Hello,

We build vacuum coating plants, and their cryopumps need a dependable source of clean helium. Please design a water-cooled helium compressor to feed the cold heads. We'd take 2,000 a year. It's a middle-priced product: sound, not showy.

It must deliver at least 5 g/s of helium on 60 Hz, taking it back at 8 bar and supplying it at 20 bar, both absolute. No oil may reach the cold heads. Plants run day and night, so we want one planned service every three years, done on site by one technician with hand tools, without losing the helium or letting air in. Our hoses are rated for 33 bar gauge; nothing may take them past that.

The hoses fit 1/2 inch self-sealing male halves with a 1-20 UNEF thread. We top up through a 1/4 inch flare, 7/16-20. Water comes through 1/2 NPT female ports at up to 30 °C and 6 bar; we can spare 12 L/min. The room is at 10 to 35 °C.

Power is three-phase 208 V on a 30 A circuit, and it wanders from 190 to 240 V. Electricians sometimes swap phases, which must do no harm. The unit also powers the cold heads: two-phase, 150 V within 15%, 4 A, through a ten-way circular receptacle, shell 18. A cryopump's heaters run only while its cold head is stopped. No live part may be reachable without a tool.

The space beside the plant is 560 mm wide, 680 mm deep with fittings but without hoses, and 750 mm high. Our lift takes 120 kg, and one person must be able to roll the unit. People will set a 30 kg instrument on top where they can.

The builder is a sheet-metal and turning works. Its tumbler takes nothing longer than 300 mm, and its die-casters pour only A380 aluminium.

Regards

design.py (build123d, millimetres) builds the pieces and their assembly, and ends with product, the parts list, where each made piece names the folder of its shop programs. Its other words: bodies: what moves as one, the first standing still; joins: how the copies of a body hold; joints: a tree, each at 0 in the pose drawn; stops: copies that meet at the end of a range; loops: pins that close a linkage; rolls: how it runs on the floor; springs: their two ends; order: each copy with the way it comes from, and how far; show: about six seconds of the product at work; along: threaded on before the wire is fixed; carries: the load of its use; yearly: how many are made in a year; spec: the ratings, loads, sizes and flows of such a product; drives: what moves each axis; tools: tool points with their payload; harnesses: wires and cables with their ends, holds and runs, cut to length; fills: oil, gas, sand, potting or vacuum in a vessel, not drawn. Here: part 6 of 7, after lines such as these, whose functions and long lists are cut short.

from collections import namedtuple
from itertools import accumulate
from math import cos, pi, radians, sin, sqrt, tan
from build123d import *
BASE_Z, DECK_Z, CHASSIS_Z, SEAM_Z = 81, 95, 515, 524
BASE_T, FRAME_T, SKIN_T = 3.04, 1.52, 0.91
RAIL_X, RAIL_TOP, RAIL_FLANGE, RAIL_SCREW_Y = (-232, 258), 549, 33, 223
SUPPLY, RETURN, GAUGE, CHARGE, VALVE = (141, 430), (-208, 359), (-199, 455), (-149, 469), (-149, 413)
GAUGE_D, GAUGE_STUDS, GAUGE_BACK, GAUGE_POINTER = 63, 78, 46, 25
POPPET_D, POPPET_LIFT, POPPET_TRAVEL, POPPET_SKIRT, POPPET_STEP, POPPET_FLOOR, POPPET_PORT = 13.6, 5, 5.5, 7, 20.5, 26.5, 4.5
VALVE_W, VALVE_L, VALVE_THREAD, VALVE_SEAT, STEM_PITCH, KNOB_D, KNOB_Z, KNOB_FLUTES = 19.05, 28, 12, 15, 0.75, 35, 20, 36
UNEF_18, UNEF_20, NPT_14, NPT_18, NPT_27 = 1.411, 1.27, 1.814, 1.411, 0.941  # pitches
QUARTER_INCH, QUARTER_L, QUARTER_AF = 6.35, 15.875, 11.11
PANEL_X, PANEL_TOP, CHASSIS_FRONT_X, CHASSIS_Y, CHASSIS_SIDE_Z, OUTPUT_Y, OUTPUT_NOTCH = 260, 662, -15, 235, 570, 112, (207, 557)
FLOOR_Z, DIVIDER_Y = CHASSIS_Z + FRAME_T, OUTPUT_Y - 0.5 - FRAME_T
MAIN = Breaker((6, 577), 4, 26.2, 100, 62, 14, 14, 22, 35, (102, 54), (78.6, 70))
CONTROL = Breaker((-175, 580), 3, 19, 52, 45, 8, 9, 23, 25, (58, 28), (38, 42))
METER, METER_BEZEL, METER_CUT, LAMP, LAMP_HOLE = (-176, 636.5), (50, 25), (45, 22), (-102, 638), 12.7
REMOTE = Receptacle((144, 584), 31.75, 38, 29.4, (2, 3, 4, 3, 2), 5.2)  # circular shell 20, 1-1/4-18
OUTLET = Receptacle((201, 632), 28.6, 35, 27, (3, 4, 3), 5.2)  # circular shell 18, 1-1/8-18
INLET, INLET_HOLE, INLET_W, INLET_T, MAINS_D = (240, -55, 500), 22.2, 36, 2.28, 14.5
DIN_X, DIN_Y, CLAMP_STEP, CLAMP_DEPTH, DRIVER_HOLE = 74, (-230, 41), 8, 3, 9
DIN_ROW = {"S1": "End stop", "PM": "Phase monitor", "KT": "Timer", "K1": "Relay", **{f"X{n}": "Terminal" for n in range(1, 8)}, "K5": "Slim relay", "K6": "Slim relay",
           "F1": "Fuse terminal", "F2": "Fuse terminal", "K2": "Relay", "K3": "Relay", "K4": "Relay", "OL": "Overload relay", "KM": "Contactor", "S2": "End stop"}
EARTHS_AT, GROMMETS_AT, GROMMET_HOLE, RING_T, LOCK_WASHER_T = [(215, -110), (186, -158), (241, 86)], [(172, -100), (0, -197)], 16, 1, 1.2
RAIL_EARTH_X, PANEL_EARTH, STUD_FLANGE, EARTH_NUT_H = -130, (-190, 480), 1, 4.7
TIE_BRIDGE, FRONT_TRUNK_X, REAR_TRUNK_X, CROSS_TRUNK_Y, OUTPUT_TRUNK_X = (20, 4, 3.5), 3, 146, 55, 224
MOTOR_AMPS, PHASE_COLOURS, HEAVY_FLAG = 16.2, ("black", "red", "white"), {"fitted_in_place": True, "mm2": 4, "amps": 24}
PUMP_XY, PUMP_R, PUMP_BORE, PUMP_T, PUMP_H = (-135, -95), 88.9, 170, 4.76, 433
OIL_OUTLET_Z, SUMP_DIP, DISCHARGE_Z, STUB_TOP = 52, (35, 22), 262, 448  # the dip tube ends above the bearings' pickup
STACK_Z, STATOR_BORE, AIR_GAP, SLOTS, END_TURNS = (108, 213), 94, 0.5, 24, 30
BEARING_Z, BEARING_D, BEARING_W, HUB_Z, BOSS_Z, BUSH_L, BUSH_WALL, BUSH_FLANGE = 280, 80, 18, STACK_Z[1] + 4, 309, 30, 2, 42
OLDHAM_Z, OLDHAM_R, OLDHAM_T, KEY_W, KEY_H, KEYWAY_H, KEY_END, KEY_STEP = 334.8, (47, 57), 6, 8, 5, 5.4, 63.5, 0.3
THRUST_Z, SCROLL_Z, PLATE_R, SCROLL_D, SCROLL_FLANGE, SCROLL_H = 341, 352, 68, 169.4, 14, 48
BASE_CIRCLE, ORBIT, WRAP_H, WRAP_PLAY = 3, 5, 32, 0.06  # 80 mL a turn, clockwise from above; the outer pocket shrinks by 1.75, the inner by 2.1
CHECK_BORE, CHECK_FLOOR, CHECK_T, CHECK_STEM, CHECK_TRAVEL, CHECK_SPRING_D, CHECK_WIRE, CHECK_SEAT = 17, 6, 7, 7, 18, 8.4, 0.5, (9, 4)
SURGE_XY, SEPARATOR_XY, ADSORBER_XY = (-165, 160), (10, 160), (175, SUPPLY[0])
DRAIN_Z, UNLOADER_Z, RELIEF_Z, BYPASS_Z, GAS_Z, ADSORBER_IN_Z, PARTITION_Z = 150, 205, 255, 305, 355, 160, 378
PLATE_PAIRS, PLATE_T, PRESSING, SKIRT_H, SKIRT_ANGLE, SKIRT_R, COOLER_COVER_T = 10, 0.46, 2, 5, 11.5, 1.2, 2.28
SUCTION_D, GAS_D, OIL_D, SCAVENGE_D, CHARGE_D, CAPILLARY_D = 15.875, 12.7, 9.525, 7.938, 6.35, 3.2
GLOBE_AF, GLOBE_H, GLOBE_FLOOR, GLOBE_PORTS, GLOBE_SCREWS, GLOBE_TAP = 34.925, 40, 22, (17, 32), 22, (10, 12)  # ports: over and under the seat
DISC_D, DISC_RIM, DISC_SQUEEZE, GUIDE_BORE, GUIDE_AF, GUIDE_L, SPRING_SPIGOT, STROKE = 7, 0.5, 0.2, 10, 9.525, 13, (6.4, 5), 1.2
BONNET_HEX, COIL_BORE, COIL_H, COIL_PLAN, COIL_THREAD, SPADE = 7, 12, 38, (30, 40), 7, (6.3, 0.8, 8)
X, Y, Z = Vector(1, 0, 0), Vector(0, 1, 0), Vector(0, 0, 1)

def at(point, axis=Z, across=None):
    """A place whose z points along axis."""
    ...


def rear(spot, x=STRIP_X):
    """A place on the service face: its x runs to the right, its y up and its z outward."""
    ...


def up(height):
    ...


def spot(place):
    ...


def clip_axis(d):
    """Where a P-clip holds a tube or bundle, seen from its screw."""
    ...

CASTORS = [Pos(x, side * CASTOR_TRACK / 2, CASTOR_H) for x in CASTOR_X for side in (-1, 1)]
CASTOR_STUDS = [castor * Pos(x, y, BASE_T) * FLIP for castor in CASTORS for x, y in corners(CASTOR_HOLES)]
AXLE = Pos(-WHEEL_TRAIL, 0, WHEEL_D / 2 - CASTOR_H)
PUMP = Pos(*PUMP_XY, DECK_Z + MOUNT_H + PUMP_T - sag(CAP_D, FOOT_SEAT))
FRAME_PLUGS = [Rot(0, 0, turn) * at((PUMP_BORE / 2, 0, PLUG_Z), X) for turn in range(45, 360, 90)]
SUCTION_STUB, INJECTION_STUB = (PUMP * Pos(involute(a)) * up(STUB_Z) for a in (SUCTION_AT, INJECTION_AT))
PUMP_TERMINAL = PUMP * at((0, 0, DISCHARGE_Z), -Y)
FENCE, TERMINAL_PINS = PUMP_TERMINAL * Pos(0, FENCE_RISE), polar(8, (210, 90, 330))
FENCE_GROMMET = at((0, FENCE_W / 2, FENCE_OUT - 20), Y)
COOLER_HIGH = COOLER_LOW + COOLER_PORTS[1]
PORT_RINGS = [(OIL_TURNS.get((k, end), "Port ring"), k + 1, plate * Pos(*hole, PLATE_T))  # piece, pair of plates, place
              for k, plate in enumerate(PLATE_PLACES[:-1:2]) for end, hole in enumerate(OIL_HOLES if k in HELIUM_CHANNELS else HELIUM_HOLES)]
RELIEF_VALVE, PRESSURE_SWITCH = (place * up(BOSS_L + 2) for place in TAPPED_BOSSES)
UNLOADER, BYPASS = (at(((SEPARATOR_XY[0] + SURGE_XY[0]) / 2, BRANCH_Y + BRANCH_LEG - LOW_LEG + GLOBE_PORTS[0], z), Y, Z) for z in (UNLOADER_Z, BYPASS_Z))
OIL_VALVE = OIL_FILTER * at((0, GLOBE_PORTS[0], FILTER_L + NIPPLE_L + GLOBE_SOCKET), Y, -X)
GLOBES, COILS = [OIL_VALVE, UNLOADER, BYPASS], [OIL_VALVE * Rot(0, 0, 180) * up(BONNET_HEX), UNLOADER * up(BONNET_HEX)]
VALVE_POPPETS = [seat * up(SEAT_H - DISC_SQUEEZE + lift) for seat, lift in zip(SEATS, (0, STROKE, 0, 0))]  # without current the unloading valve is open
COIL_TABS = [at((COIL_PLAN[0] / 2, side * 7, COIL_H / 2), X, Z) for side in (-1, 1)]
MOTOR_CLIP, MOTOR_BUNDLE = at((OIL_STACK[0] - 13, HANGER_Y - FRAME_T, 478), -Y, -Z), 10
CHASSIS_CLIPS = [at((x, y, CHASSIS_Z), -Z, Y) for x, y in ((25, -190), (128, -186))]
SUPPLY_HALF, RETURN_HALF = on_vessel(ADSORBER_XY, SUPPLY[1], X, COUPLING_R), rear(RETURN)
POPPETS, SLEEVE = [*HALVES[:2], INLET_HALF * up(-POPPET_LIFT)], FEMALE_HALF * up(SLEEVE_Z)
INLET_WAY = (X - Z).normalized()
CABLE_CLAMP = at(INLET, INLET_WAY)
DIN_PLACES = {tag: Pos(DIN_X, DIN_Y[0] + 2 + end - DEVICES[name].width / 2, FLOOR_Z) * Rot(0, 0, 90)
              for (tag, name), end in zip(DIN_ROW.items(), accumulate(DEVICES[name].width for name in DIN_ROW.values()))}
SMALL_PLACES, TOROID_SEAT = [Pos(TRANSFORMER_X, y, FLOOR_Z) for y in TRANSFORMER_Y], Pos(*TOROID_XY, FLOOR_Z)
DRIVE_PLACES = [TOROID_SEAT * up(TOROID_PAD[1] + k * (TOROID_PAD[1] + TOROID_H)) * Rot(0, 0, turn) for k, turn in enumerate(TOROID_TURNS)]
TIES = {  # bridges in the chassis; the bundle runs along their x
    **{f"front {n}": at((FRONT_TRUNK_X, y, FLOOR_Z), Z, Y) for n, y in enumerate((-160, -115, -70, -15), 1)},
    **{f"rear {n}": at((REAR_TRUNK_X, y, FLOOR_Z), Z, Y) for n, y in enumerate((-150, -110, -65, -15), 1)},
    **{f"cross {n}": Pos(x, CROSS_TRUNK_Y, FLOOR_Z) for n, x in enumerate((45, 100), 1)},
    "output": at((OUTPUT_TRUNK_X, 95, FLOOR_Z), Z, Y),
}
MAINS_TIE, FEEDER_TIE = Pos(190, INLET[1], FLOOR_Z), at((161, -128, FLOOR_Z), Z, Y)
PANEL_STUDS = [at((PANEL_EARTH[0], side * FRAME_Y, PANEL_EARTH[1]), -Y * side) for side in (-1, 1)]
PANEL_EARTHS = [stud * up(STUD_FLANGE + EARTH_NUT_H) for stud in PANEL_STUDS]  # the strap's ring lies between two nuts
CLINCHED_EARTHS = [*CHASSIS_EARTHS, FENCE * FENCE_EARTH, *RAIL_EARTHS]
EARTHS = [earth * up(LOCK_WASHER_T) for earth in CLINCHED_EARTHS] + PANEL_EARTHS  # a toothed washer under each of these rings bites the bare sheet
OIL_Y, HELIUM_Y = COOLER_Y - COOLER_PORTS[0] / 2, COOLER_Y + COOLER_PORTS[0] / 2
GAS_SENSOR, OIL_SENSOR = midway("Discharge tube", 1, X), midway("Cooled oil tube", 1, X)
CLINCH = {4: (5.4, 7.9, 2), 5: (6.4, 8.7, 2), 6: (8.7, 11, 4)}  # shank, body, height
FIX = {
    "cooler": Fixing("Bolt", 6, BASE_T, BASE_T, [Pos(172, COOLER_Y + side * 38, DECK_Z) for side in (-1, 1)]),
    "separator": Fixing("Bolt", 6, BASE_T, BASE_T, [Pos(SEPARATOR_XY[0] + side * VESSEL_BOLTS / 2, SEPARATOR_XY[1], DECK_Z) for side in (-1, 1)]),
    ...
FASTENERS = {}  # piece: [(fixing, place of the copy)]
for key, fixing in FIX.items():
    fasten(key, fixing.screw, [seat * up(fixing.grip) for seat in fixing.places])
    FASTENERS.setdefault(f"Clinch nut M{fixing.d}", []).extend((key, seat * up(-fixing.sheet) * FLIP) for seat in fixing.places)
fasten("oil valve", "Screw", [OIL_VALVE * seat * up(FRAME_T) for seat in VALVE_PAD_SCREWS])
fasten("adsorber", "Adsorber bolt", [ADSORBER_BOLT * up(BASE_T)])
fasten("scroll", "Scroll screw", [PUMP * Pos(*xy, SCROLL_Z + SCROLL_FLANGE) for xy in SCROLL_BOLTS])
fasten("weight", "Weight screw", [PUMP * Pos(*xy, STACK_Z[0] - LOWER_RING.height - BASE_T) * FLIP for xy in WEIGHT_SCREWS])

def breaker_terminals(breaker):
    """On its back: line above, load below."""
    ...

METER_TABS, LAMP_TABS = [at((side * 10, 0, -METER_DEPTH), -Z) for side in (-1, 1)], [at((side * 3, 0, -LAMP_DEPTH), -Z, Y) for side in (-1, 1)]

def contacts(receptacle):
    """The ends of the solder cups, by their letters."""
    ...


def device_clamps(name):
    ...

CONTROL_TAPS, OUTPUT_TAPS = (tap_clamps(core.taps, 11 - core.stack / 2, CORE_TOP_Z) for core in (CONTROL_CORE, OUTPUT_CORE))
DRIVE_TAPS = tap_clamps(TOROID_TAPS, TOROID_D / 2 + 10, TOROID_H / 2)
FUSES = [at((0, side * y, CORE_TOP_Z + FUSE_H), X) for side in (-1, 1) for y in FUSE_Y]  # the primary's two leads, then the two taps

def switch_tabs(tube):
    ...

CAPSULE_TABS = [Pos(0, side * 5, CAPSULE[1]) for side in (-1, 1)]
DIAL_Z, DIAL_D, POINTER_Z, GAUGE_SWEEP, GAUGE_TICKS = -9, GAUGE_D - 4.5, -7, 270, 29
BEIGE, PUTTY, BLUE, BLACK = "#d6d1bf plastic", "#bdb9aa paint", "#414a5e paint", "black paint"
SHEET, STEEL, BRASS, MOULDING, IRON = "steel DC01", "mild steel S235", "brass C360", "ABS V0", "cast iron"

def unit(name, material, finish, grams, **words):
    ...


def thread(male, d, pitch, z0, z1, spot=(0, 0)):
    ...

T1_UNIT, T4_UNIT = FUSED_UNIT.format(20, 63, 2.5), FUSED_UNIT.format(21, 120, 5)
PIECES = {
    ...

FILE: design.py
    "Timer": unit("slim on-delay timer relay 24 V AC, set to 10 s, 6 A from A1 to 18", "PA6-GF30 V0", "light grey plastic", 35),
    "Contactor": unit("contactor 3-pole 25 A, coil 24 V AC", "PA6-GF30 V0", "light grey plastic", 370),
    "Overload relay": unit("thermal overload relay 16 to 24 A on a rail base", "PA6-GF30 V0", "dark grey plastic", 220),
    "Control transformer": unit(T1_UNIT, "electrical steel", "dark grey paint", 1300),
    "Control fuse": unit(T1_UNIT, "glass", "nickel", 1),
    "Output transformer": unit(T4_UNIT, "electrical steel", "dark grey paint", 1720),
    "Output fuse": unit(T4_UNIT, "glass", "nickel", 1),
    "Drive transformer": unit("Scott-tapped toroidal cold head transformer 208 V to 130/160 V, 4.5 A, 750 VA, low inrush, 162 x 60", "electrical steel", "dark grey paint", 5200),
    "Transformer pad": unit("neoprene mounting pad for a toroid, 130 x 1.5", "rubber", "black rubber", 25),
    "Large washer": unit("large or penny washer ISO7093 M8, 24 x 2, zinc steel", "zinc steel", "zinc steel", 6.2),
    "Grommet": unit("rubber grommet for a 16 mm hole, 16 x 12, 1.5 mm panel", "rubber", "black rubber", 1.2, flexible=True),
    "Weld stud": unit("weld stud M3 x 8, ISO 13918 PT, steel 4.8, copper plated", STEEL, "copper plated steel", 0.43, threads=[thread(True, 3, 0.5, 2, 8)]),
    "Panel stud": unit("weld stud M5 x 16, ISO 13918 PT, steel 4.8, copper plated", STEEL, "copper plated steel", 2.1, threads=[thread(True, 5, 0.8, 2, 16)]),
    "Adsorber bolt": unit("hexagon bolt 1/4-20 x 5/8, grade 5", "zinc steel", "zinc steel", 6.5, threads=[thread(True, QUARTER_INCH, UNEF_20, 0, -QUARTER_L)]),
    "Adsorber nut": unit("hexagon weld nut 1/4-20", STEEL, "steel", 3.2, threads=[thread(False, QUARTER_INCH, UNEF_20, 0, 5.6)]),
    "Washer": unit("large or penny washer ISO7093 M4, 12 x 1, zinc steel", "zinc steel", PUTTY, 0.8),
    "Lock washer": unit("toothed lock washer DIN 6797 A, M5", "spring steel", "zinc steel", 0.2),
    "Toothed washer": unit("toothed lock washer DIN 6797 A, M4", "spring steel", "zinc steel", 0.12),
    "Wedge washer M4": unit("pair of wedge-locking washers M4, 4.4 x 7.6 x 1.8", "zinc steel", "zinc steel", 0.4),
    "Wedge washer M6": unit("pair of wedge-locking washers M6, 6.5 x 10.8 x 1.8", "zinc steel", "zinc steel", 0.7),
    **{name: {"bought": size, "material": "zinc steel", "finish": PUTTY} for name, size in (("Screw", "ISO7045 M4x10"), ("Long screw", "ISO7045 M4x16"))},
    **{name: {"bought": size} for name, size in {
        "Clip screw": "ISO7045 M5x8", "Small screw": "ISO7045 M3x6", "Lid screw": "TAPPING 3.5x9.5", "Bolt": "ISO4017 M6x12",
        "Scroll screw": "ISO4762 M6x25", "Weight screw": "ISO4762 M4x12", "Set screw": "ISO4026 M3x6", "Dowel": "ISO2338 5x16",
        "Frame plug": "ISO2338 12x8", "Transformer bolt": "ISO4017 M8x140",
        "Nut M3": "ISO4032 M3", "Nut M5": "ISO4032 M5", "Nut M6": "ISO7040 M6", "Nut M8": "ISO7040 M8", "O ring": "ORING 16x1.5", "Sleeve ring": "ORING 14x1.5",
        "Clinch nut M4": "CLINCH M4", "Clinch nut M5": "CLINCH M5", "Clinch nut M6": "CLINCH M6", "Standoff": "STANDOFF M3x8", "Castor stud": "STUD M6x14", "Earth stud": "STUD M5x12"}.items()},
}


# ---------------------------------------------------------------- joins
def copies(piece, *numbers):
    return [f"{piece}-{n}" for n in numbers]


def first(piece, count):
    return copies(piece, *range(1, count + 1))


def joined(how, copy, *others):
    return [[other, copy, how] for other in others]


def chain(how, *row):
    return [[a, b, how] for a, b in zip(row, row[1:])]


def holder(key, place):
    """The sheet in which a clinch nut sits."""
    right = place.position.Y > 0
    if key in ("rail rear", "sides", "rear panel"):
        return "Rear post-1" if right else "Service strip-1"
    if key in ("chassis", "top cover"):
        return "Right rail-1" if right else "Left rail-1"
    if key in ("rail front", "grille"):
        return "Front frame-1"
    brackets = {"inlet": "Inlet bracket-1", "tube clip": "Cooler bracket-1", "hanger": "Valve hanger-1", "motor clip": "Valve hanger-1"}
    return brackets.get(key, "Base-1" if FIX[key].sheet == BASE_T else "Chassis-1")


SIDES, SEAT_COPIES = ("Left", "Right"), ["Valve seat-1", "Unloader seat-1", "Valve seat-2", "Valve seat-3"]
SOLENOIDS = [(1, "oil", "Pull armature-1"), (2, "unloading", "Push armature-1")]
RAIL_COPIES = {tag: f"{name}-{list(DIN_ROW.values())[:k].count(name)}" for k, (tag, name) in enumerate(DIN_ROW.items(), 1)}
RING_COPIES = [(f"{piece}-{[name for name, *rest in PORT_RINGS[:k]].count(piece)}", pair) for k, (piece, pair, place) in enumerate(PORT_RINGS, 1)]
CLINCHED = [(f"{piece}-{n}", holder(key, place), place) for piece in (f"Clinch nut M{d}" for d in CLINCH) for n, (key, place) in enumerate(FASTENERS[piece], 1)]
JOINS = [
    *[[copy, sheet, "press"] for copy, sheet, place in CLINCHED],  # nuts, studs and standoffs are clinched: the sheet flows into their grooves
    ["Adsorber nut-1", "Base-1", "weld"], ["Panel divider-1", "Chassis-1", "weld"],
    *joined("press", "Base-1", *first("Castor stud", len(CASTOR_STUDS))),
    *joined("weld", "Service strip-1", "Block keeper-1", *first("Weld stud", 2)),
    *joined("weld", "Output panel-1", *first("Weld stud", 10)[2:]),
    *[[f"Coupling gasket-{n}", f"Coupling body-{n}", "press"] for n in (1, 2, 3)],
    *[[f"Poppet seal-{n}", f"Poppet-{n}", "overmould"] for n in (1, 2, 3)], ["Sleeve seal-1", "Coupling sleeve-1", "overmould"],
    *joined("press", "Gauge case-1", "Gauge dial-1", "Gauge window-1"),
    *joined("press", "Chassis-1", *first("Standoff", 4), *first("Earth stud", 3)),
    *[[f"Earth stud-{n}", f"{sheet}-1", "press"] for n, sheet in enumerate(("Terminal fence", "Left rail", "Right rail"), 4)],
    *[[f"Panel stud-{n}", f"{side} panel-1", "weld"] for n, side in enumerate(SIDES, 1)],
    *joined("snap", "Chassis-1", "Hour meter-1", "Lamp-1"),
    *joined("clamp", "DIN rail-1", *first("End stop", 2)),
    # The pump: MIG seams round the caps, and the terminal's skirt resistance-welded. Weld fills the holes over the frame's plugs, which are drawn open
    *joined("weld", "Pump shell-1", "Bottom cap-1", "Top cap-1", "Discharge boss-1", "Terminal collar-1", "Terminal fence-1", *first("Frame plug", len(FRAME_PLUGS))),
    *joined("weld", "Bottom cap-1", "Pump foot-1", "Oil boss-1", "Filler boss-1", "Sump baffle-1"), ["Filler tube-1", "Filler boss-1", "solder"],
    ["Lifting lug-1", "Top cap-1", "weld"], ["Sealed terminal-1", "Terminal collar-1", "weld"],
    *[join for n in (1, 2, 3) for join in chain("press", f"Terminal pin-{n}", f"Terminal bead-{n}", "Sealed terminal-1")],  # the glass is fused in, and the steel shrinks on it
    *joined("press", "Pump shell-1", "Stator core-1", "Bearing frame-1"),  # the shell is shrunk on hot, as are rotor core and upper weight
    *joined("press", "Bearing frame-1", "Bearing outer ring-1", "Lower bush-1", *first("Dowel", 2), *first("Frame plug", len(FRAME_PLUGS))),
    *joined("press", "Crankshaft-1", "Bearing inner ring-1", "Upper weight-1", "Rotor core-1", "Pickup tube-1"),
    *joined("press", "Fixed scroll-1", "Suction stub-1", "Injection stub-1"),
    *joined("solder", "Top cap-1", "Suction stub-1", "Injection stub-1"),  # every "solder" in this list is a silver braze by torch
    ["Drive bush-1", "Orbiting scroll-1", "press"],
    # The motor: the cage is die-cast through its core, and the stator's glue is its dipping varnish
    ["Rotor cage-1", "Rotor core-1", "overmould"],
    *joined("glue", "Stator core-1", *first("Slot liner", SLOTS)),
    *joined("glue", "Stator winding-1", *first("Slot liner", SLOTS), *first("Slot wedge", SLOTS)),
    # The vessels: MIG seams; the dip tube is TIG-welded, so that it outlasts the brazing of its boss; post and upper screen are tacked.
    *joined("weld", "Surge shell-1", "Plain head-1", "Ported head-1", "Gas boss-1", "Relief boss-2", *copies("Oil boss", 2, 3, 4)),
    *joined("weld", "Separator shell-1", *copies("Plain head", 2, 5), "Relief boss-1", "Partition-1", *copies("Gas boss", 2, 3), *copies("Oil boss", 5, 6, 7)),
    *joined("weld", "Adsorber shell-1", *copies("Plain head", 3, 4), "Bed screen-2", *first("Coupling adapter", 2)),
    ["Vessel foot-1", "Plain head-1", "weld"], ["Vessel foot-2", "Plain head-2", "weld"], ["Adsorber foot-1", "Plain head-3", "weld"],
    ["Suction boss-1", "Ported head-1", "weld"], ["Dip tube-1", "Suction boss-1", "weld"], ["Screen post-1", "Bed screen-1", "weld"], ["Scavenge tube-1", "Oil boss-5", "solder"],
    *joined("weld", "Coalescer core-1", "Coalescer cap-1", "Partition-1"), ["Knife ring-1", "Coalescer cap-1", "weld"], ["Knife ring-2", "Partition-1", "weld"],  # the rings by TIG, all round
    # The valves: 1 oil, 2 unloading, 3 bypass, 4 relief.
    *[[seat, body, "solder"] for seat, body in zip(SEAT_COPIES, [*first("Globe body", 3), "Relief body-1"])],
    *[[f"Seat disc-{n}", f"Valve poppet-{n}", "snap"] for n in range(1, 5)],  # the rubber is squeezed past the poppet's rim
    *[[f"Valve poppet-{n}", core, "press"] for n, name, core in SOLENOIDS],
    # The cooler: copper-brazed in a vacuum furnace; the studs are welded on afterwards.
    *chain("braze", "Cooler front-1", *[f"{kind} plate-{n}" for n in range(1, PLATE_PAIRS + 1) for kind in ("Hot", "Water")], "Sealing plate-1", "Cooler back-1"),
    *[[copy, f"{kind} plate-{pair}", "braze"] for copy, pair in RING_COPIES for kind in ("Hot", "Water")],
    *joined("braze", "Cooler front-1", *first("Large stub", 2), "Small stub-1", "Long stub-1"),
    *joined("braze", "Cooler back-1", *copies("Large stub", 3, 4)),
    *joined("weld", "Cooler back-1", *first("Cooler stud", 4)),
    # The lines: silver-brazed by torch, in the order of flow.
    *chain("solder", "Return block-1", "Return tube-1", "Gas boss-1"),
    *chain("solder", "Suction boss-1", "Suction tube-1", "Suction stub-1"),
    *chain("solder", "Discharge boss-1", "Discharge tube-1", "Large stub-1"), *chain("solder", "Large stub-2", "Cooled gas tube-1", "Gas boss-2"),
    *chain("solder", "Gas boss-3", "Clean gas tube-1", "Coupling adapter-3"),
    *chain("solder", "Sump dip tube-1", "Oil boss-1", "Sump tube-1", "Small stub-1"),
    *chain("solder", "Long stub-1", "Cooled oil tube-1", "Oil filter-1", "Oil nipple-1", "Globe body-1", "Injection orifice-1", "Injection tube-1", "Injection stub-1"),
    *chain("solder", "Oil boss-5", "Branch tube-2", "Oil filter-2", "Drain orifice-1", "Branch tube-1", "Oil boss-2"),
    *[join for n in (1, 2) for join in chain("solder", f"Oil boss-{n + 5}", f"High side tube-{n}", f"Globe body-{n + 1}", f"Low side tube-{n}", f"Oil boss-{n + 2}")],
    *chain("solder", "Water bulkhead-1", "Water inlet tube-1", "Large stub-4"), *chain("solder", "Large stub-3", "Water outlet tube-1", "Water bulkhead-2"),
    *chain("solder", "Charge elbow-1", "Link tube-1", "Valve body-1", "Charge tube-1", "Return block-1", "Gauge tube-1", "Gauge adapter-1"),
    ["Gas switch clip-1", "Discharge tube-1", "clamp"], ["Oil switch clip-1", "Cooled oil tube-1", "clamp"], ["Tube clip liner-1", "Return tube-1", "clamp"],
    *[[f"{line} switch clip-1", f"{line} thermal switch-1", "crimp"] for line in ("Gas", "Oil")],
]


# ---------------------------------------------------------------- order of assembly
def put(way, travel, *names):
    return {"put": list(names), "from": list(way), "travel": travel}


def in_turn(way, travel, *names):
    return [put(way, travel, name) for name in names]


def led(name, *moves):
    return {"put": [name], "path": [list(move) for move in moves]}


def group(name, start, *steps):
    return {"group": name, "steps": [{"put": [start]}, *steps]}


def by_axis(named, travel, *onward):
    """One step for each way from which these copies come."""
    ways = {}
    for copy, place in named:
        ways.setdefault(tuple(round(v) for v in place.z_axis.direction), []).append(copy)
    return [{"put": names, "path": [list(move) for move in (Vector(way) * travel, *onward)]} for way, names in ways.items()]


def clinched(sheet):
    return by_axis([(copy, place) for copy, owner, place in CLINCHED if owner == sheet], 25)


def screwed(*keys, travel=20, onward=()):
    """Washers first, then screws."""
    pieces = sorted((piece for piece in FASTENERS if "nut" not in piece), key=lambda piece: "washer" not in piece.lower())
    return [step for piece in pieces for step in by_axis([(f"{piece}-{n}", place) for n, (key, place) in enumerate(FASTENERS[piece], 1) if key in keys], travel, *onward)]


def coupling(way, n, spring, body):
    return in_turn(way, 50, f"O ring-{n}", spring, f"@sealed poppet {n}", body)


FAR = 600
ORDER = [
    *[group(f"sealed poppet {n}", f"Poppet-{n}", put(place.z_axis.direction, 10, f"Poppet seal-{n}")) for n, place in enumerate(POPPETS, 1)],
    group("sleeve", "Coupling sleeve-1", put(Y, 10, "Sleeve seal-1"), put(-Y, 10, "Sleeve ring-1")),
    group("female half", "Female body-1", *in_turn(Y, 40, "Sleeve spring-1", "@sleeve", "Coupling stem-1"), put(-Y, 60, "Union nut-1")),
    group("stator", "Stator core-1", put(Z, 110, *first("Slot liner", SLOTS)), put(Z, 110, *first("Slot wedge", SLOTS)), {"put": ["Stator winding-1"], "in_place": "wound"}),  # the wedges are drawn in behind the coils
    group("rotor", "Rotor core-1", put(Z, 30, "Rotor cage-1")),  # the cage is cast in place
    group("orbiting scroll", "Orbiting scroll-1", put(-Z, 40, "Drive bush-1")),
    # Each ring of the separable bearing is pressed home by itself, so that no force passes the rollers; the shaft then slides in.
    group("crankshaft", "Crankshaft-1", put(-Z, 200, "Bearing inner ring-1"), put(Z, 50, "Upper weight-1")),
    group("running gear", "Bearing frame-1", put(-Z, 40, "Lower bush-1"), put(Z, 80, "Bearing outer ring-1"), put(Z, 20, *first("Dowel", 2)),
          *[put(plug.z_axis.direction, 20, f"Frame plug-{n}") for n, plug in enumerate(FRAME_PLUGS, 1)],
          put(Z, 270, "@crankshaft"), put(-Z, 140, "@rotor"), put(-Z, 40, "Lower weight-1", "Pickup tube-1"), *screwed("weight"),
          *in_turn(Z, 60, "Oldham ring-1", "@orbiting scroll", "Fixed scroll-1"), *screwed("scroll", travel=70)),
    group("sump", "Bottom cap-1", put(-Z, 30, "Pump foot-1"), put(X, 40, "Oil boss-1"), put(-Y, 40, "Filler boss-1"),
          led("Sump dip tube-1", -X * 15, Z * 100), led("Filler tube-1", Y * 10, Z * 100), put(Z, 50, "Sump baffle-1")),
    group("top cap", "Top cap-1", put(Z, 30, "Lifting lug-1")),
    group("fence", "Terminal fence-1", put(-X, 20, "Earth stud-4")),
    group("pump", "Pump shell-1", put(X, 30, "Discharge boss-1"), led("Terminal collar-1", Y * 40, Z * 160), put(-Y, 50, "@fence"),
          {"put": ["Sealed terminal-1", *first("Terminal bead", 3), *first("Terminal pin", 3)], "path": [list(Y * 50), list(Z * 160)]},
          put(-Z, 200, "@stator"), put(Z, 400, "@running gear"), *in_turn(Z, 60, "Check spring-1", "Check disc-1"),
          put(-Z, 80, "@sump"), put(Z, 60, "@top cap"), put(Z, 60, "Suction stub-1", "Injection stub-1"), put(Z, 20, "Grommet-3"), *in_turn(-Y, 30, "Access valve-1", "Charge cap-2")),
    group("dip tube", "Suction boss-1", put(-Z, 20, "Dip tube-1")),
    group("surge tank", "Surge shell-1", put(-Y, 30, "Gas boss-1", "Relief boss-2", *copies("Oil boss", 2, 3, 4)), *in_turn(-Z, 30, "Plain head-1", "Vessel foot-1"), *in_turn(Z, 350, "Ported head-1", "@dip tube")),
    group("partition", "Partition-1", put(-Z, 20, "Knife ring-2")),
    group("element", "Coalescer cap-1", *in_turn(Z, 200, "Coalescer core-1", "Knife ring-1", "Coalescer-1", "Coalescer screen-1", "@partition")),
    group("separator", "Separator shell-1", put(Z, 280, "@element"), put(-Y, 30, *copies("Gas boss", 2, 3), *copies("Oil boss", 5, 6, 7), "Relief boss-1"),
          led("Scavenge tube-1", Y * 15, -Z * 60), *in_turn(-Z, 50, "Plain head-2", "Vessel foot-2"), put(Z, 30, "Plain head-5")),
    group("bed stand", "Bed screen-1", put(-Z, 20, "Screen post-1")),
    group("adsorber", "Adsorber shell-1", *in_turn(-Z, 30, "Plain head-3", "Adsorber foot-1"), *in_turn(Z, 380, "@bed stand", "Bed pad-1", "Charcoal-1", "Bed pad-2", "Bed screen-2", "Plain head-4"),
          put(X, 40, "Coupling adapter-1"), put(-Y, 40, "Coupling adapter-2"),
          *coupling(X, 1, "Poppet spring-1", "Coupling body-1"), put(X, 20, "Coupling gasket-1"), *coupling(-Y, 3, "Coupled spring-1", "Coupling body-3"), put(-Y, 20, "Coupling gasket-3")),
    group("plate pack", "Cooler front-1",
          *[put(X, 20, *layer) for n in range(1, PLATE_PAIRS + 1) for layer in ([f"Hot plate-{n}"], [copy for copy, pair in RING_COPIES if pair == n], [f"Water plate-{n}"])],
          *in_turn(X, 20, "Sealing plate-1", "Cooler back-1"), put(X, 20, *copies("Large stub", 3, 4)), put(-X, 20, *first("Large stub", 2), "Small stub-1", "Long stub-1")),
    group("studded pack", "@plate pack", put(X, 30, *first("Cooler stud", 4))),
    group("cooler", "Cooler bracket-1", *clinched("Cooler bracket-1"), put(-X, 30, "@studded pack"), put(X, 50, *first("Nut M6", 4))),
    *[group(f"poppet {n}", f"Valve poppet-{n}", put(-place.z_axis.direction, 10, f"Seat disc-{n}")) for n, place in enumerate(VALVE_POPPETS, 1)],
    *[group(f"globe {n}", f"Globe body-{n}", put(Y, 40, seat)) for n, seat in enumerate(SEAT_COPIES[:3], 1)],
    *[group(f"{name} pilot", f"@poppet {n}", put(Y, 30, core, *[f"{piece}-{n}" for piece in ("Armature tube", "Pole piece", "Armature spring", "Solenoid coil")]),
            put(Y, 20, f"Valve nut-{n + 1}"), put(-Y, 30, f"O ring-{n + 4}")) for n, name, core in SOLENOIDS],
    group("bypass cartridge", "Bypass bonnet-1", *in_turn(-Y, 40, "O ring-7", "Bypass spring-1", "@poppet 3")),
    group("relief valve", "Relief body-1", *in_turn(-Y, 50, SEAT_COPIES[3], "@poppet 4", "Relief spring-1", "Relief cap-1")),
    group("clean gas line", "Clean gas tube-1", *in_turn(Y, 70, "Coupling adapter-3", "O ring-4", "@female half")),
    group("return line", "Return tube-1", put(Z, 30, "Tube clip-1", "Tube clip liner-1")),
    group("charge line", "Return block-1", put(Y, 30, "Charge tube-1"), *in_turn(Z, 30, "Valve body-1", "Link tube-1", "Charge elbow-1", "Gauge tube-1"), put(X, 90, "Gauge adapter-1")),
    group("strip", "Service strip-1", *clinched("Service strip-1"), put(-X, 20, "Block keeper-1", *first("Weld stud", 2))),
    *[group(sheet.lower(), f"{sheet}-1", *clinched(f"{sheet}-1")) for sheet in ("Rear post", "Front frame", "Valve hanger")],
    *[group(f"{side.lower()} rail", f"{side} rail-1", *clinched(f"{side} rail-1"), put(-Z, 20, f"Earth stud-{n}")) for n, side in enumerate(SIDES, 5)],
    *[group(f"{side.lower()} panel", f"{side} panel-1", *in_turn(stud.z_axis.direction, 20, f"Panel stud-{n}", f"Nut M5-{len(EARTHS) + n}")) for n, (side, stud) in enumerate(zip(SIDES, PANEL_STUDS), 1)],
    group("inlet", "Inlet bracket-1", *clinched("Inlet bracket-1"), put(INLET_WAY, 30, "Cable clamp-1"), put(-INLET_WAY, 50, "Clamp nut-1")),
    group("output module", "Output panel-1", put(-X, 20, *first("Weld stud", 10)[2:]), put(-X, 70, "Remote shell-1", "Remote insert-1"), put(-X, 70, "Outlet shell-1", "Outlet insert-1"), put(-X, 50, *first("Nut M3", 10)[2:])),
    group("chassis", "Chassis-1", put(Y, 20, "Panel divider-1"), *clinched("Chassis-1"), put(-X, 20, *first("Standoff", 4)), put(-Z, 20, *first("Earth stud", 3)), put(Z, 30, *first("Grommet", 2)),
          led("Voltage board-1", X * 20, Z * 80), put(X, 20, *first("Small screw", 12)[8:]),
          put(-Z, 30, "@inlet"), *[put(-Z, 30, f"Cable clip-{n}", f"Cable clip liner-{n}") for n in (2, 3)], *screwed("inlet", "chassis clip"),
          put(-X, 40, "Main breaker-1", "Main handle-1", "Main rivet-1"), put(-X, 40, "Control breaker-1", "Control handle-1", "Control tie bar-1", "Control rivet-1"),
          put(X, 20, *first("Small screw", 8)), put(X, 60, "Hour meter-1"), put(X, 60, "Lamp-1", "Lamp lens-1"), put(Z, 160, "DIN rail-1"), *screwed("din rail"),
          *[led(RAIL_COPIES[tag], Y * (DIN_Y[1] + 24 - place.position.Y), Z * 160) for tag, place in DIN_PLACES.items()],
          *[put(Z, 160, f"{name} transformer-1", *first(f"{name} fuse", len(FUSES))) for name in ("Control", "Output")], *screwed("transformers"), *in_turn(-Z, 150, "Large washer-1", "Transformer bolt-1"),
          *in_turn(Z, 160, "Transformer pad-1", "Drive transformer-1", "Transformer pad-2", "Drive transformer-2", "Large washer-2", "Nut M8-9"), put(Z, 160, *copies("Lock washer", 9, 10, 11)),
          put(Z, 160, "@output module"), *screwed("output"), put(X, 30, "Main guard-1", "Control guard-1"), *screwed("main guard", "control guard")),
    {"put": ["Base-1"]}, put(-Z, 25, "Adsorber nut-1"), *clinched("Base-1"), put(Z, 20, *first("Castor stud", len(CASTOR_STUDS))),
    *[put(-Z, 30, f"Castor plate-{n}", f"Castor fork-{n}", f"Castor wheel-{n}") for n in range(1, 5)], *in_turn(-Z, 9, *first("Nut M6", 4 + len(CASTOR_STUDS))[4:]),
    *[put(Z, 40, f"Mount plate-{n}", f"Mount rubber-{n}", f"Mount plate-{n + 4}") for n in range(1, 5)], put(-Z, 25, *first("Nut M8", 4)),
    put(Z, 60, "@pump"), put(Z, 30, *first("Nut M8", 8)[4:]),
    put(X, 340, "Discharge tube-1", "Sump tube-1"), led("@cooler", X * 12, Z * FAR), *screwed("cooler"),
    led("Cooled gas tube-1", -X * 12, Z * 300), put(Y, 220, "@separator"), *screwed("separator"), put(Y, 220, "@surge tank"), *screwed("surge tank"),
    group("drain", "Branch tube-2", put(-X, 30, "Oil filter-2", "Filter screen-2"), *in_turn(-X, 30, "Drain orifice-1", "Branch tube-1")),
    *[group(name, f"High side tube-{n}", *in_turn(-X, 30, f"@globe {n + 1}", f"Low side tube-{n}")) for n, name in enumerate(("unloader", "bypass"), 1)],
    *[led(f"@{name}", -Y * 12, -X * 20, Z * 520) for name in ("drain", "unloader", "bypass")],
    *in_turn(Y, 220, "@bypass cartridge", "@unloading pilot"), led("@relief valve", -Y * 14, X * 300), led("Pressure switch-1", -Y * 14, -X * 150),
    led("Cooled oil tube-1", -X * 12, Z * 400), put(Z, 300, "Oil filter-1", "Filter screen-1"), *in_turn(Z, 300, "Oil nipple-1", "@globe 1", "Injection orifice-1", "Injection tube-1"),
    led("@oil pilot", Y * 22, X * 40, Z * 200),
    led("@adsorber", X * 20, Z * FAR), *screwed("adsorber"), led("@clean gas line", -Y * 15, X * 20, Z * FAR),
    put(X, 150, "Water inlet tube-1", "Water outlet tube-1"), put(X, 50, *first("Water bulkhead", 2)),
    led("@return line", -Y * 12, Z * 320), put(Z, 260, "Suction tube-1"), put(X, 120, "@charge line"),
    *screwed("tube clip", onward=(Z * 200,)),
    put(X, 80, "Gauge case-1", "Gauge dial-1", "Gauge pointer-1", "Gauge window-1"), *[put(X, 20, f"{line} thermal switch-1", f"{line} switch clip-1") for line in ("Gas", "Oil")],
    put(X, 80, "@strip"), *screwed("strip foot", travel=13, onward=(-Y * 160,)), *[led(copy, -X * 9, Z * side * 8, -X * 30, -Y * 60) for copy, side in zip(first("Nut M3", 2), (-1, 1))],
    *coupling(X, 2, "Poppet spring-2", "Coupling body-2"), put(X, 20, "Coupling gasket-2"),
    *in_turn(X, 70, "Charge nut-1", "Charge cap-1", "Valve washer-1", "Valve nut-1", "Valve stem-1", "Valve packing-1", "Packing nut-1", "Valve knob-1"), put(-Z, 20, "Set screw-1"),
    put(X, 20, *copies("O ring", 8, 9)), put(X, 50, *first("Water socket", 2)), put(X, 50, "Inlet adapter-1", "Outlet adapter-1"), put(X, 30, "Water tube nut-1"),
    put(X, 80, "@rear post"), put(-X, 80, "@front frame"), *screwed("post foot", onward=(-X * 40, Y * 60)), *screwed("front foot"),
    put(-Y, 60, "@valve hanger"), put(-Y, 40, "Cable clip-1", "Cable clip liner-1"), *screwed("oil valve", "motor clip", travel=40),
    *in_turn(Z, 150, "@left rail", "@right rail"), *screwed("rail front", "hanger"), led("Lock washer-12", X * 14, -Y * 40), put(Z, 20, *copies("Lock washer", 13, 14)),
    put(Z, 200, "@chassis"), *screwed("rail rear", onward=(-X * 14, Z * 160)), *screwed("chassis", travel=160),
    *[step for piece in ("Lock washer", "Nut M5") for step in (put(Z, 160, *first(piece, 3)), led(f"{piece}-4", X * 14, -Y * 40))],
    put(-Y, 60, "Terminal lid-1"), put(-Y, 40, *first("Lid screw", 2)), put(Z, 130, "Chassis lid-1"), *screwed("lid"),
    put(-Y, 200, "@left panel"), put(Y, 200, "@right panel"), put(-X, 40, "Front grille-1"), *screwed("sides", "grille"),
    *[step for piece in ("Lock washer", "Nut M5") for step in (put(Z, 60, *copies(piece, 5, 6)), led(f"{piece}-7", Y * 40, Z * 100), led(f"{piece}-8", -Y * 40, Z * 100))],
    put(Z, 170, "Top cover-1"), put(X, 110, "Rear panel-1"), *screwed("top cover", "rear panel"),
]


# ---------------------------------------------------------------- wiring
def numbered(places):
    return {str(n): place for n, place in enumerate(places, 1)}


def on_tabs(copy, place, pins):
    return copy, "spade 6.3", place, {pin: tab * up(SPADE[2]) for pin, tab in pins.items()}


def on_earth(n, way):
    stud = [*first("Earth stud", len(CLINCHED_EARTHS)), *first("Panel stud", len(PANEL_EARTHS))][n - 1]
    return {"on": stud, "by": "ring M5", "at": spot(EARTHS[n - 1]), "out": list(way), "row": list(EARTHS[n - 1].z_axis.direction)}


UNITS = {  # tag: copy, termination, place, and each pin's place, whose z is the way out
    **{tag: (RAIL_COPIES[tag], "ferrule", DIN_PLACES[tag], device_clamps(name)) for tag, name in DIN_ROW.items()},
    "T1": ("Control transformer-1", "ferrule", SMALL_PLACES[0], CONTROL_TAPS),
    "T4": ("Output transformer-1", "ferrule", SMALL_PLACES[1], OUTPUT_TAPS),
    **{tag: (f"Drive transformer-{n}", "ferrule", DRIVE_PLACES[n - 1], DRIVE_TAPS) for n, tag in ((1, "T2"), (2, "T3"))},
    "CB1": ("Main breaker-1", "ferrule", rear(MAIN.at, PANEL_X), breaker_terminals(MAIN)),
    "CB2": on_tabs("Control breaker-1", rear(CONTROL.at, PANEL_X), breaker_terminals(CONTROL)),
    "meter": on_tabs("Hour meter-1", rear(METER, PANEL_X), numbered(METER_TABS)),
    "lamp": on_tabs("Lamp-1", rear(LAMP, PANEL_X), numbered(LAMP_TABS)),
    "TS1": on_tabs("Gas thermal switch-1", GAS_SENSOR, numbered(switch_tabs(GAS_D))),
    "TS2": on_tabs("Oil thermal switch-1", OIL_SENSOR, numbered(switch_tabs(OIL_D))),
    "PS": on_tabs("Pressure switch-1", PRESSURE_SWITCH, numbered(CAPSULE_TABS)),
    "Y1": on_tabs("Solenoid coil-1", COILS[0], numbered(COIL_TABS)),
    "Y2": on_tabs("Solenoid coil-2", COILS[1], numbered(COIL_TABS)),
    "remote": ("Remote insert-1", "solder", rear(REMOTE.at, PANEL_X), contacts(REMOTE)),
    "outlet": ("Outlet insert-1", "solder", rear(OUTLET.at, PANEL_X), contacts(OUTLET)),
    "pump": ("Terminal pin-2", "flag", PUMP_TERMINAL, numbered(at((*pin, PUMP_R + 14), Y) for pin in TERMINAL_PINS)),
    "seal": ("Terminal pin-2", "flag", PUMP_TERMINAL, numbered(at((*pin, PUMP_R - 18), -X) for pin in TERMINAL_PINS)),
    "winding": ("Stator winding-1", "lead", PUMP * Pos(-60, 0, STACK_Z[1] + END_TURNS), numbered(at((0, y, 0), Z, Y) for y in (-5, 0, 5))),
}


def harness(name, wires, runs, after="@chassis", ends=(), **words):
    """An end is named by its unit's tag, and a further word where the unit has several. It lies in the middle of the pins that its wires take."""
    taken, ends = {}, dict(ends)
    for end, pin in (terminal.split(".") for wire in wires for terminal in wire[1:3]):
        taken.setdefault(end, []).append(pin)
    for end in [end for end in taken if end not in ends]:
        copy, by, place, pins = UNITS[end.split()[0]]
        places = {pin: place * pins[pin] for pin in taken[end]}
        one, middle = places[taken[end][0]], sum((p.position for p in places.values()), Vector()) / len(places)
        ends[end] = {"on": copy, "by": by, "at": list(middle), "out": list(one.z_axis.direction), "row": list(one.x_axis.direction),
                     "pins": {pin: spot(p) for pin, p in places.items()}, **(HEAVY_FLAG if by == "flag" else {})}
    return {"name": name, "after": after, "ends": ends, "runs": runs, "wires": wires, **words}


def three_phase(net, start, end, size, amps=MOTOR_AMPS):
    return [[f"{net}{n}", f"{start}{n}", f"{end}{n}", f"{size} {colour} 600 V", amps] for n, colour in enumerate(PHASE_COLOURS, 1)]


def hook_up(colour, *nets):
    """Each net is its name, its amps, and the terminals that it runs to in turn."""
    return [[net, a, b, f"AWG18 {colour} 600 V", amps] for net, amps, *row in nets for a, b in zip(row, row[1:])]


def tied(copy, point, along):
    return {"tie": copy, "at": list(point), "along": list(along)}


def on_bridge(place):
    return tied("Chassis-1", (place * up(TIE_BRIDGE[2] + 8)).position, place.x_axis.direction)


def through(grommet):
    return [*grommet, FLOOR_Z + 10], [*grommet, FLOOR_Z - 16]


MAINS = harness(
    "Mains", [*three_phase("L", "jacket.", "CB1.L", "6 mm2 flex"), ["PE", "jacket.4", "PE.1", "6 mm2 green-yellow flex 600 V"]],
    [["supply", 276, [377, 23, 441], [311, -35, 457], "clamp", 38, "jacket", 46, "tie"], {"via": ["tie", 140, [168, -48, 555], [158, -28, 595], "CB1"], "cover": "ties"},
     ["tie", 150, [182, -68, 555], [190, -88, 575], [184, -108, 550], "PE"]],  # the earth core has the most slack
    ends={"supply": {"by": "open", "at": [465, 99, 415], "out": [-0.74, -0.62, 0.26]}, "PE": on_earth(1, -X),
          "jacket": {"by": "strip", "on": "Cable clamp-1", "at": spot(CABLE_CLAMP * up(-14)), "along": list(-INLET_WAY)}},
    holds={"clamp": {"by": "Cable clamp-1", "at": spot(CABLE_CLAMP * up(24)), "along": list(INLET_WAY)}, "tie": on_bridge(MAINS_TIE)},
    cables=[{"kind": "4x6 PVC tray cable, dark grey", "d": MAINS_D, "from": "supply", "to": "jacket",
             "cores": [*[[f"L{n}", str(n), str(n), colour, MOTOR_AMPS] for n, colour in enumerate(PHASE_COLOURS, 1)], ["PE", "4", "4", "green-yellow"]]}])
FEEDERS = harness("Feeders", [*three_phase("1L", "CB1.T", "KM.L", "AWG10 flex"), *three_phase("1L", "KM.L", "CB2.L", "AWG12 flex", 7)],
                  [["CB1", 80, "KM"], {"via": ["KM", 170, "tie", 120, "CB2"], "cover": "ties"}], holds={"tie": on_bridge(FEEDER_TIE)})
STARTER_LINKS = harness("Starter links", three_phase("2L", "KM.T", "OL.L", "AWG10 flex"), [["KM", 70, "OL"]])
MOTOR_LEADS = harness(
    "Motor", [*three_phase("T", "OL.T", "pump.", "AWG12 flex"), ["PE", "PE.1", "shell.1", "AWG12 green-yellow flex 600 V"]],
    [["OL", 100, "drop"], ["PE", 70, [186, -118, 545], "drop"], ["box", 45, "pump"], ["box", 75, "shell"],
     ["drop", 150, through(GROMMETS_AT[0])[1], [165, -170, 495], "clip 3", 110, [DIN_X, -200, 492], "clip 2", 85, [-10, -224, 496], "clip 1", 150, spot(FENCE * FENCE_GROMMET * up(25)), "box"]],
    ends={"PE": on_earth(2, Y), "shell": on_earth(4, -Z)},
    holds={"drop": {"at": through(GROMMETS_AT[0])[0], "along": list(Z)}, "box": {"at": spot(FENCE * FENCE_GROMMET * up(-6)), "along": list(Z)},
           **{f"clip {n}": {"by": f"Cable clip liner-{n}", "at": spot(clip * clip_axis(MOTOR_BUNDLE)), "along": list(X)} for n, clip in enumerate((MOTOR_CLIP, *CHASSIS_CLIPS), 1)}})

EARTH_STRAPS = [harness(f"{name} earth", [["PE", "rail.1", "panel.1", "AWG12 green-yellow flex 600 V"]], [["rail", 145, [RAIL_EARTH_X + 10, side * (RAIL_SCREW_Y - 33), CHASSIS_Z - 20], "panel"]],
                        f"@{name.lower()} panel", {"rail": on_earth(n, -Y * side), "panel": on_earth(n + 2, X)}) for n, name, side in zip((5, 6), SIDES, (-1, 1))]
STATOR_LEADS = harness("Stator", three_phase("T", "winding.", "seal.", "AWG12 PTFE"), [["winding", 120, spot(PUMP * Pos(-52, -35, DISCHARGE_Z)), "seal"]], "@stator")

OUTPUTS = [("cold head A", 3.2, "outlet.A", "orange"), ("cold head B", 3.2, "outlet.B", "orange"), ("cold head common", 4.5, "outlet.C", "orange"), ("3L1", 4, "outlet.D", "black"), ("3L3", 4, "outlet.G", "black"),
           ("24V out", 4.6, "outlet.H", "blue"), ("0V out", 4.6, "outlet.I", "blue"), ("PE", 0, "outlet.J", "green-yellow"), ("24V", 0.4, "remote.A", "red"), ("run", 0.4, "remote.B", "red"),
           ("remote", 0.01, "remote.C", "red")]
CONTROL_WIRES = [
    *hook_up("black",  # 208 V. Wrong phase order closes the monitor's contact, which trips the main breaker by its fourth pole.
             *[net for n in (1, 2, 3) for net in ((f"3L{n}", 7, f"CB2.T{n}", f"X{n} rear.1"), (f"3L{n}", 0.1, f"X{n} rear.2", f"PM rear.L{n}"))],
             ("3L1", 0.1, "X1 front.6", "PM front.15"), ("trip", 0.1, "PM front.18", "CB1 trip.L4"), ("3L2", 0.1, "X2 rear.3", "CB1 return.T4"),
             ("3L1", 0.3, "X1 front.4", "T1.P0"), ("3L2", 0.3, "X2 front.4", "T1.P208"), ("3L2", 0.6, "X2 front.6", "T4.P0"), ("3L3", 0.6, "X3 front.4", "T4.P208"),
             ("3L1", 3, "X1 front.5", "T2.P0"), ("3L2", 3, "X2 front.5", "T2.P208"), ("scott", 3, "T2.P104", "T3.P0"), ("3L3", 3, "X3 front.5", "T3.P180"),
             ("3L1", 4, "X1 rear.3", "J.4"), ("3L3", 4, "X3 rear.3", "J.5")),
    *hook_up("orange",  # Two fused phases for the cold heads; on high mains K2 and K3 change to the lower taps.
             *[net for n, phase in ((2, "A"), (3, "B")) for net in ((f"130V {phase}", 3.2, f"T{n}.S130", f"K{n} front.14"), (f"160V {phase}", 3.2, f"T{n}.S160", f"K{n} front.12"),
                                                                    (f"chosen {phase}", 3.2, f"K{n} front.11", f"F{n - 1} front.2"), (f"cold head {phase}", 3.2, f"F{n - 1} rear.1", f"J.{n - 1}"))],
             ("cold head common", 4.5, "T2.S0", "T3.S0", "J.3")),
    *hook_up("blue",  # 24 V for the cryopumps' controls, from either fused tap by K4.
             ("21V tap", 4.6, "T4.S21", "K4 front.14"), ("24V tap", 4.6, "T4.S24", "K4 front.12"), ("24V out", 4.6, "K4 front.11", "J.6"), ("0V out", 4.6, "T4.S0", "J.7")),
    *hook_up("red",  # 24 V control. The coil of K1 lies across the safety chain: when a switch opens it pulls in, and locks the contactor out until the supply is cut.
             # Over 220 V of mains K6 changes to the 20 V tap, which always feeds the board and through it the tap relays: no coil gets more than 26.4 V.
             ("24V control", 1.3, "T1.S24", "K6 front.12"), ("20V", 1.6, "T1.S20", "K6 front.14"), ("20V", 0.3, "K6 front.14", "board.1"), ("24V", 1.3, "K6 front.11", "X4 front.4"),
             # K5 bridges the remote socket's A and B. A host's plug straps C to A, which opens K5 and leaves the running to the host's contact.
             ("24V", 0.4, "X4 front.5", "K5 front.11"), ("run", 0.4, "K5 front.12", "PM front.25", "J.10"), ("24V", 0.4, "X4 rear.1", "J.9"), ("remote", 0.01, "J.11", "K5 rear.A1"),
             ("24V", 0.9, "X4 rear.3", "KM rear.13"), ("proved", 0.4, "PM rear.28", "KT rear.A1"),
             ("delayed", 0.4, "KT front.18", "K1 front.11", "K1 rear.A1"),  # the pressures equalise before each start, so that the oil valve can open
             ("chain 0", 0.4, "K1 front.12", "PS.1"), ("chain 1", 0.4, "PS.2", "TS1.1"), ("chain 2", 0.4, "TS1.2", "TS2.1"), ("chain 3", 0.4, "TS2.2", "OL front.95"),
             ("coil", 0.4, "OL rear.96", "KM rear.A1", "K1 rear.A2"), ("on", 0.9, "KM front.14", "X7 front.4"), ("on", 0.4, "X7 front.5", "Y1.1"), ("on", 0.4, "X7 front.6", "Y2.1"),
             ("on", 0.02, "X7 rear.1", "lamp.1"), ("on", 0.02, "X7 rear.2", "meter.1"), ("DRIVE_TAP", 0.1, "board.3", "K3 rear.A1", "K2 rear.A1", "K6 rear.A1"), ("SIGNAL_TAP", 0.05, "board.4", "K4 rear.A1")),
    *hook_up("white",
             ("0V", 1.6, "T1.S0", "X5 front.4"), ("0V", 0.1, "X5 front.5", "board.2"), ("0V", 0.9, "X5 front.6", "X6 front.4"), ("0V", 0.4, "X6 front.5", "Y1.2"), ("0V", 0.4, "X6 front.6", "Y2.2"),
             ("0V", 0.4, "X5 rear.1", "KM rear.A2"), ("0V", 0.15, "X5 rear.2", "K5 rear.A2", "K6 rear.A2", "K2 rear.A2", "K3 rear.A2", "K4 rear.A2"), ("0V", 0.02, "X6 rear.1", "lamp.2"), ("0V", 0.02, "X6 rear.2", "meter.2"),
             ("0V", 0.02, "X6 rear.3", "KT rear.A2")),
    *hook_up("green-yellow", ("0V>PE", 0, "X5 rear.3", "PE.1"), ("PE", 0, "PE.1", "J.8")),
]
BRANCHES = {  # hold: the ends that break out there, with their free lengths
    "front 1": {"PM front": 105, "KT front": 80, "K1 front": 54, "X1 front": 58, "X2 front": 57, "K5 front": 72, "K6 front": 80},
    "front 2": {"X3 front": 70, "X4 front": 80, "X5 front": 70, "X6 front": 75, "X7 front": 60, "K4 front": 90, "OL front": 125, "board": 85},
    "front 3": {"F1 front": 90, "F2 front": 90, "K2 front": 65, "K3 front": 57},
    "front 4": {"KM front": 95},
    "cross 1": {"T1": 120, "T3": 120}, "cross 2": {"T2": 59},
    "rear 1": {"PM rear": 120, "KT rear": 70, "K1 rear": 55, "X1 rear": 65, "X2 rear": 60, "X3 rear": 58, "meter": 150},
    "rear 2": {"X4 rear": 80, "X5 rear": 75, "X6 rear": 75, "X7 rear": 67, "CB2": 115, "lamp": 150},
    "rear 3": {"K5 rear": 90, "K6 rear": 100, "F1 rear": 85, "F2 rear": 80, "K2 rear": 74, "K3 rear": 59, "K4 rear": 43},
    "rear 4": {"OL rear": 100, "KM rear": 95, "CB1 trip": 145, "CB1 return": 90},
    "output": {"J": 58, "PE": 85},
    "valve": {"Y1": 65}, "bypass line": {"Y2": 110}, "low side": {"PS": 80},
}
OUTPUT_PLUG = {"by": "Mini-Fit 2x6", "at": [OUTPUT_TRUNK_X + 7, 160, FLOOR_Z + 17], "row": list(X)}
CONTROLS = harness(
    "Control", CONTROL_WIRES,
    [["front 1", 46, "front 2", 46, "front 3", 56, "front 4", 100, "cross 1", 56, "cross 2", 100, "rear 4", 52, "rear 3", 47, "rear 2", 42, "rear 1"],
     ["rear 4", 145, [178, 48, FLOOR_Z + 10], [200, 70, FLOOR_Z + 10], "output"],
     ["front 1", 105, *through(GROMMETS_AT[1]), "valve", 145, [5, -165, 420], [10, -126, 404], "oil line", 88, [62, -95, 398], "gas line", 95, "separator line", 150, [14, 24, 350], [10, 24, 305], "bypass line", 130, [-78, 22, 297], "low side"],
     {"via": ["cross 1", 245, [14, 56, 570], [8, 90, 614], [26, 155, 614], "T4"], "cover": "sleeve"},
     ["gas line", 120, [66, -80, 350], "TS1"], ["oil line", 105, [72, -135, 378], "TS2"],
     *[[hold, length, end] for hold, ends in BRANCHES.items() for end, length in ends.items()]],
    ends={"board": {"board": "Voltage board-1", "ref": "J1"}, "PE": on_earth(3, -Y), "J": {**OUTPUT_PLUG, "out": list(-Y), "mates": "Output.P"}},
    holds={**{name: on_bridge(place) for name, place in TIES.items()},
           "valve": {"at": [15, -192, 470], "along": list(Z)}, "oil line": tied("Cooled oil tube-1", (45, OIL_Y + 9, COOLER_HIGH - 2), X),
           "gas line": tied("Cooled gas tube-1", (45, HELIUM_Y, COOLER_HIGH - 10), X), "separator line": tied("Cooled gas tube-1", (SEPARATOR_XY[0], 5, COOLER_HIGH - 10), Y),
           "bypass line": tied("High side tube-2", (-22, BYPASS.position.Y - GLOBE_PORTS[1], BYPASS_Z - 8), X),
           "low side": tied("Low side tube-2", (-135, BYPASS.position.Y - GLOBE_PORTS[0], BYPASS_Z - 8), X)})
OUTPUT_LEADS = harness("Output", [wire for n, (net, amps, pin, colour) in enumerate(OUTPUTS, 1) for wire in hook_up(colour, (net, amps, f"P.{n}", pin))],
                       [["P", 130, "outlet"], ["P", 90, "remote"]], ends={"P": {**OUTPUT_PLUG, "out": list(Y), "mates": "Control.J"}})


# ---------------------------------------------------------------- product
def hinge(name, on, moves, place, axis, **words):
    return {"name": name, "type": "hinge", "on": on, "moves": moves, "at": spot(place), "axis": list(axis), **words}


def slide(name, on, moves, place, axis, span, **words):
    return {**hinge(name, on, moves, place, axis, range=span, **words), "type": "slide"}


def screw_joint(name, moves, place, pitch, turns, **words):
    return {**hinge(name, "frame", moves, place, X, range=[0, 360 * turns], pitch=pitch, **words), "type": "screw"}


CRANK_PIN = PUMP * Pos(ORBIT, 0, BOSS_Z + BUSH_L / 2)
RPM = 3500

product = {
    "name": "Water-cooled helium compressor for cryopumps",
    "yearly": 2000,
    "pieces": PIECES,
    "bodies": {
        "frame": ["Base-1"],  # it also takes the pump, which floats on rubber, and Poppet-3 and the female half's sleeve, which stay open until the adsorber is uncoupled
        "shaft": ["Crankshaft-1", "Rotor core-1", "Rotor cage-1", "Upper weight-1", "Lower weight-1", *first("Weight screw", 2), *first("Wedge washer M4", 2), "Pickup tube-1", "Bearing inner ring-1"],
        "oldham ring": ["Oldham ring-1"],
        "scroll": ["Orbiting scroll-1", "Drive bush-1"],
        "main handle": ["Main handle-1", "Main rivet-1"],
        "control handle": ["Control handle-1", "Control tie bar-1", "Control rivet-1"],
        "needle": ["Valve stem-1", "Valve knob-1", "Set screw-1"],
        "cap": ["Charge cap-1"],
        "pointer": ["Gauge pointer-1"],
        "supply poppet": ["Poppet-1", "Poppet seal-1"],
        "return poppet": ["Poppet-2", "Poppet seal-2"],
        "check disc": ["Check disc-1"],
        **{f"{name} plunger": [f"Valve poppet-{n}", f"Seat disc-{n}", core] for n, name, core in SOLENOIDS},
        "bypass poppet": ["Valve poppet-3", "Seat disc-3"],
        "relief poppet": ["Valve poppet-4", "Seat disc-4"],
        **{f"{part} {n}": [f"Castor {part}-{n}"] for part in ("fork", "wheel") for n in range(1, 5)},
    },
    "joins": JOINS,
    "joints": [
        hinge("motor", "frame", "shaft", PUMP * up(BEARING_Z), -Z),
        slide("orbit x", "frame", "oldham ring", PUMP * up(OLDHAM_Z), X, [-2 * ORBIT, 0]),
        slide("orbit y", "oldham ring", "scroll", PUMP * up(THRUST_Z), Y, [-ORBIT, ORBIT]),
        hinge("main breaker", "frame", "main handle", rear(MAIN.at, PANEL_X - MAIN.pivot), -Y, range=[0, 2 * MAIN.throw], holds_by=["Main breaker-1", "Main handle-1"]),
        hinge("control breaker", "frame", "control handle", rear(CONTROL.at, PANEL_X - CONTROL.pivot), Y, range=[0, 2 * CONTROL.throw], holds_by=["Control breaker-1", "Control handle-1"]),
        screw_joint("charge valve", "needle", rear(VALVE), STEM_PITCH, 2),
        screw_joint("charge cap", "cap", rear(CHARGE), UNEF_20, 6, comes_out=True),
        hinge("gauge", "frame", "pointer", rear(GAUGE) * up(DIAL_Z), -X, range=[-GAUGE_SWEEP / 2 - GAUGE_POINTER, GAUGE_SWEEP / 2 - GAUGE_POINTER], holds_by="load"),
        slide("supply valve", "frame", "supply poppet", SUPPLY_HALF, -X, [0, POPPET_TRAVEL], holds_by="load"),
        slide("return valve", "frame", "return poppet", RETURN_HALF, -X, [0, POPPET_TRAVEL], holds_by="load"),
        slide("suction check", "frame", "check disc", SUCTION_STUB, -Z, [0, CHECK_TRAVEL], holds_by="load"),
        slide("oil valve", "frame", "oil plunger", OIL_VALVE, Y, [0, STROKE]),
        slide("unloading valve", "frame", "unloading plunger", UNLOADER, -Y, [0, STROKE]),
        slide("bypass valve", "frame", "bypass poppet", VALVE_POPPETS[2], Y, [0, STROKE], holds_by="load"),
        slide("relief valve", "frame", "relief poppet", VALVE_POPPETS[3], -Y, [0, STROKE], holds_by="load"),
        *[hinge(f"swivel {n}", "frame", f"fork {n}", castor, Z) for n, castor in enumerate(CASTORS, 1)],
        *[hinge(f"castor wheel {n}", f"fork {n}", f"wheel {n}", castor * AXLE, Y) for n, castor in enumerate(CASTORS, 1)],
    ],
    "loops": [{"between": ["scroll", "shaft"], "at": spot(CRANK_PIN), "axis": list(Z)}],
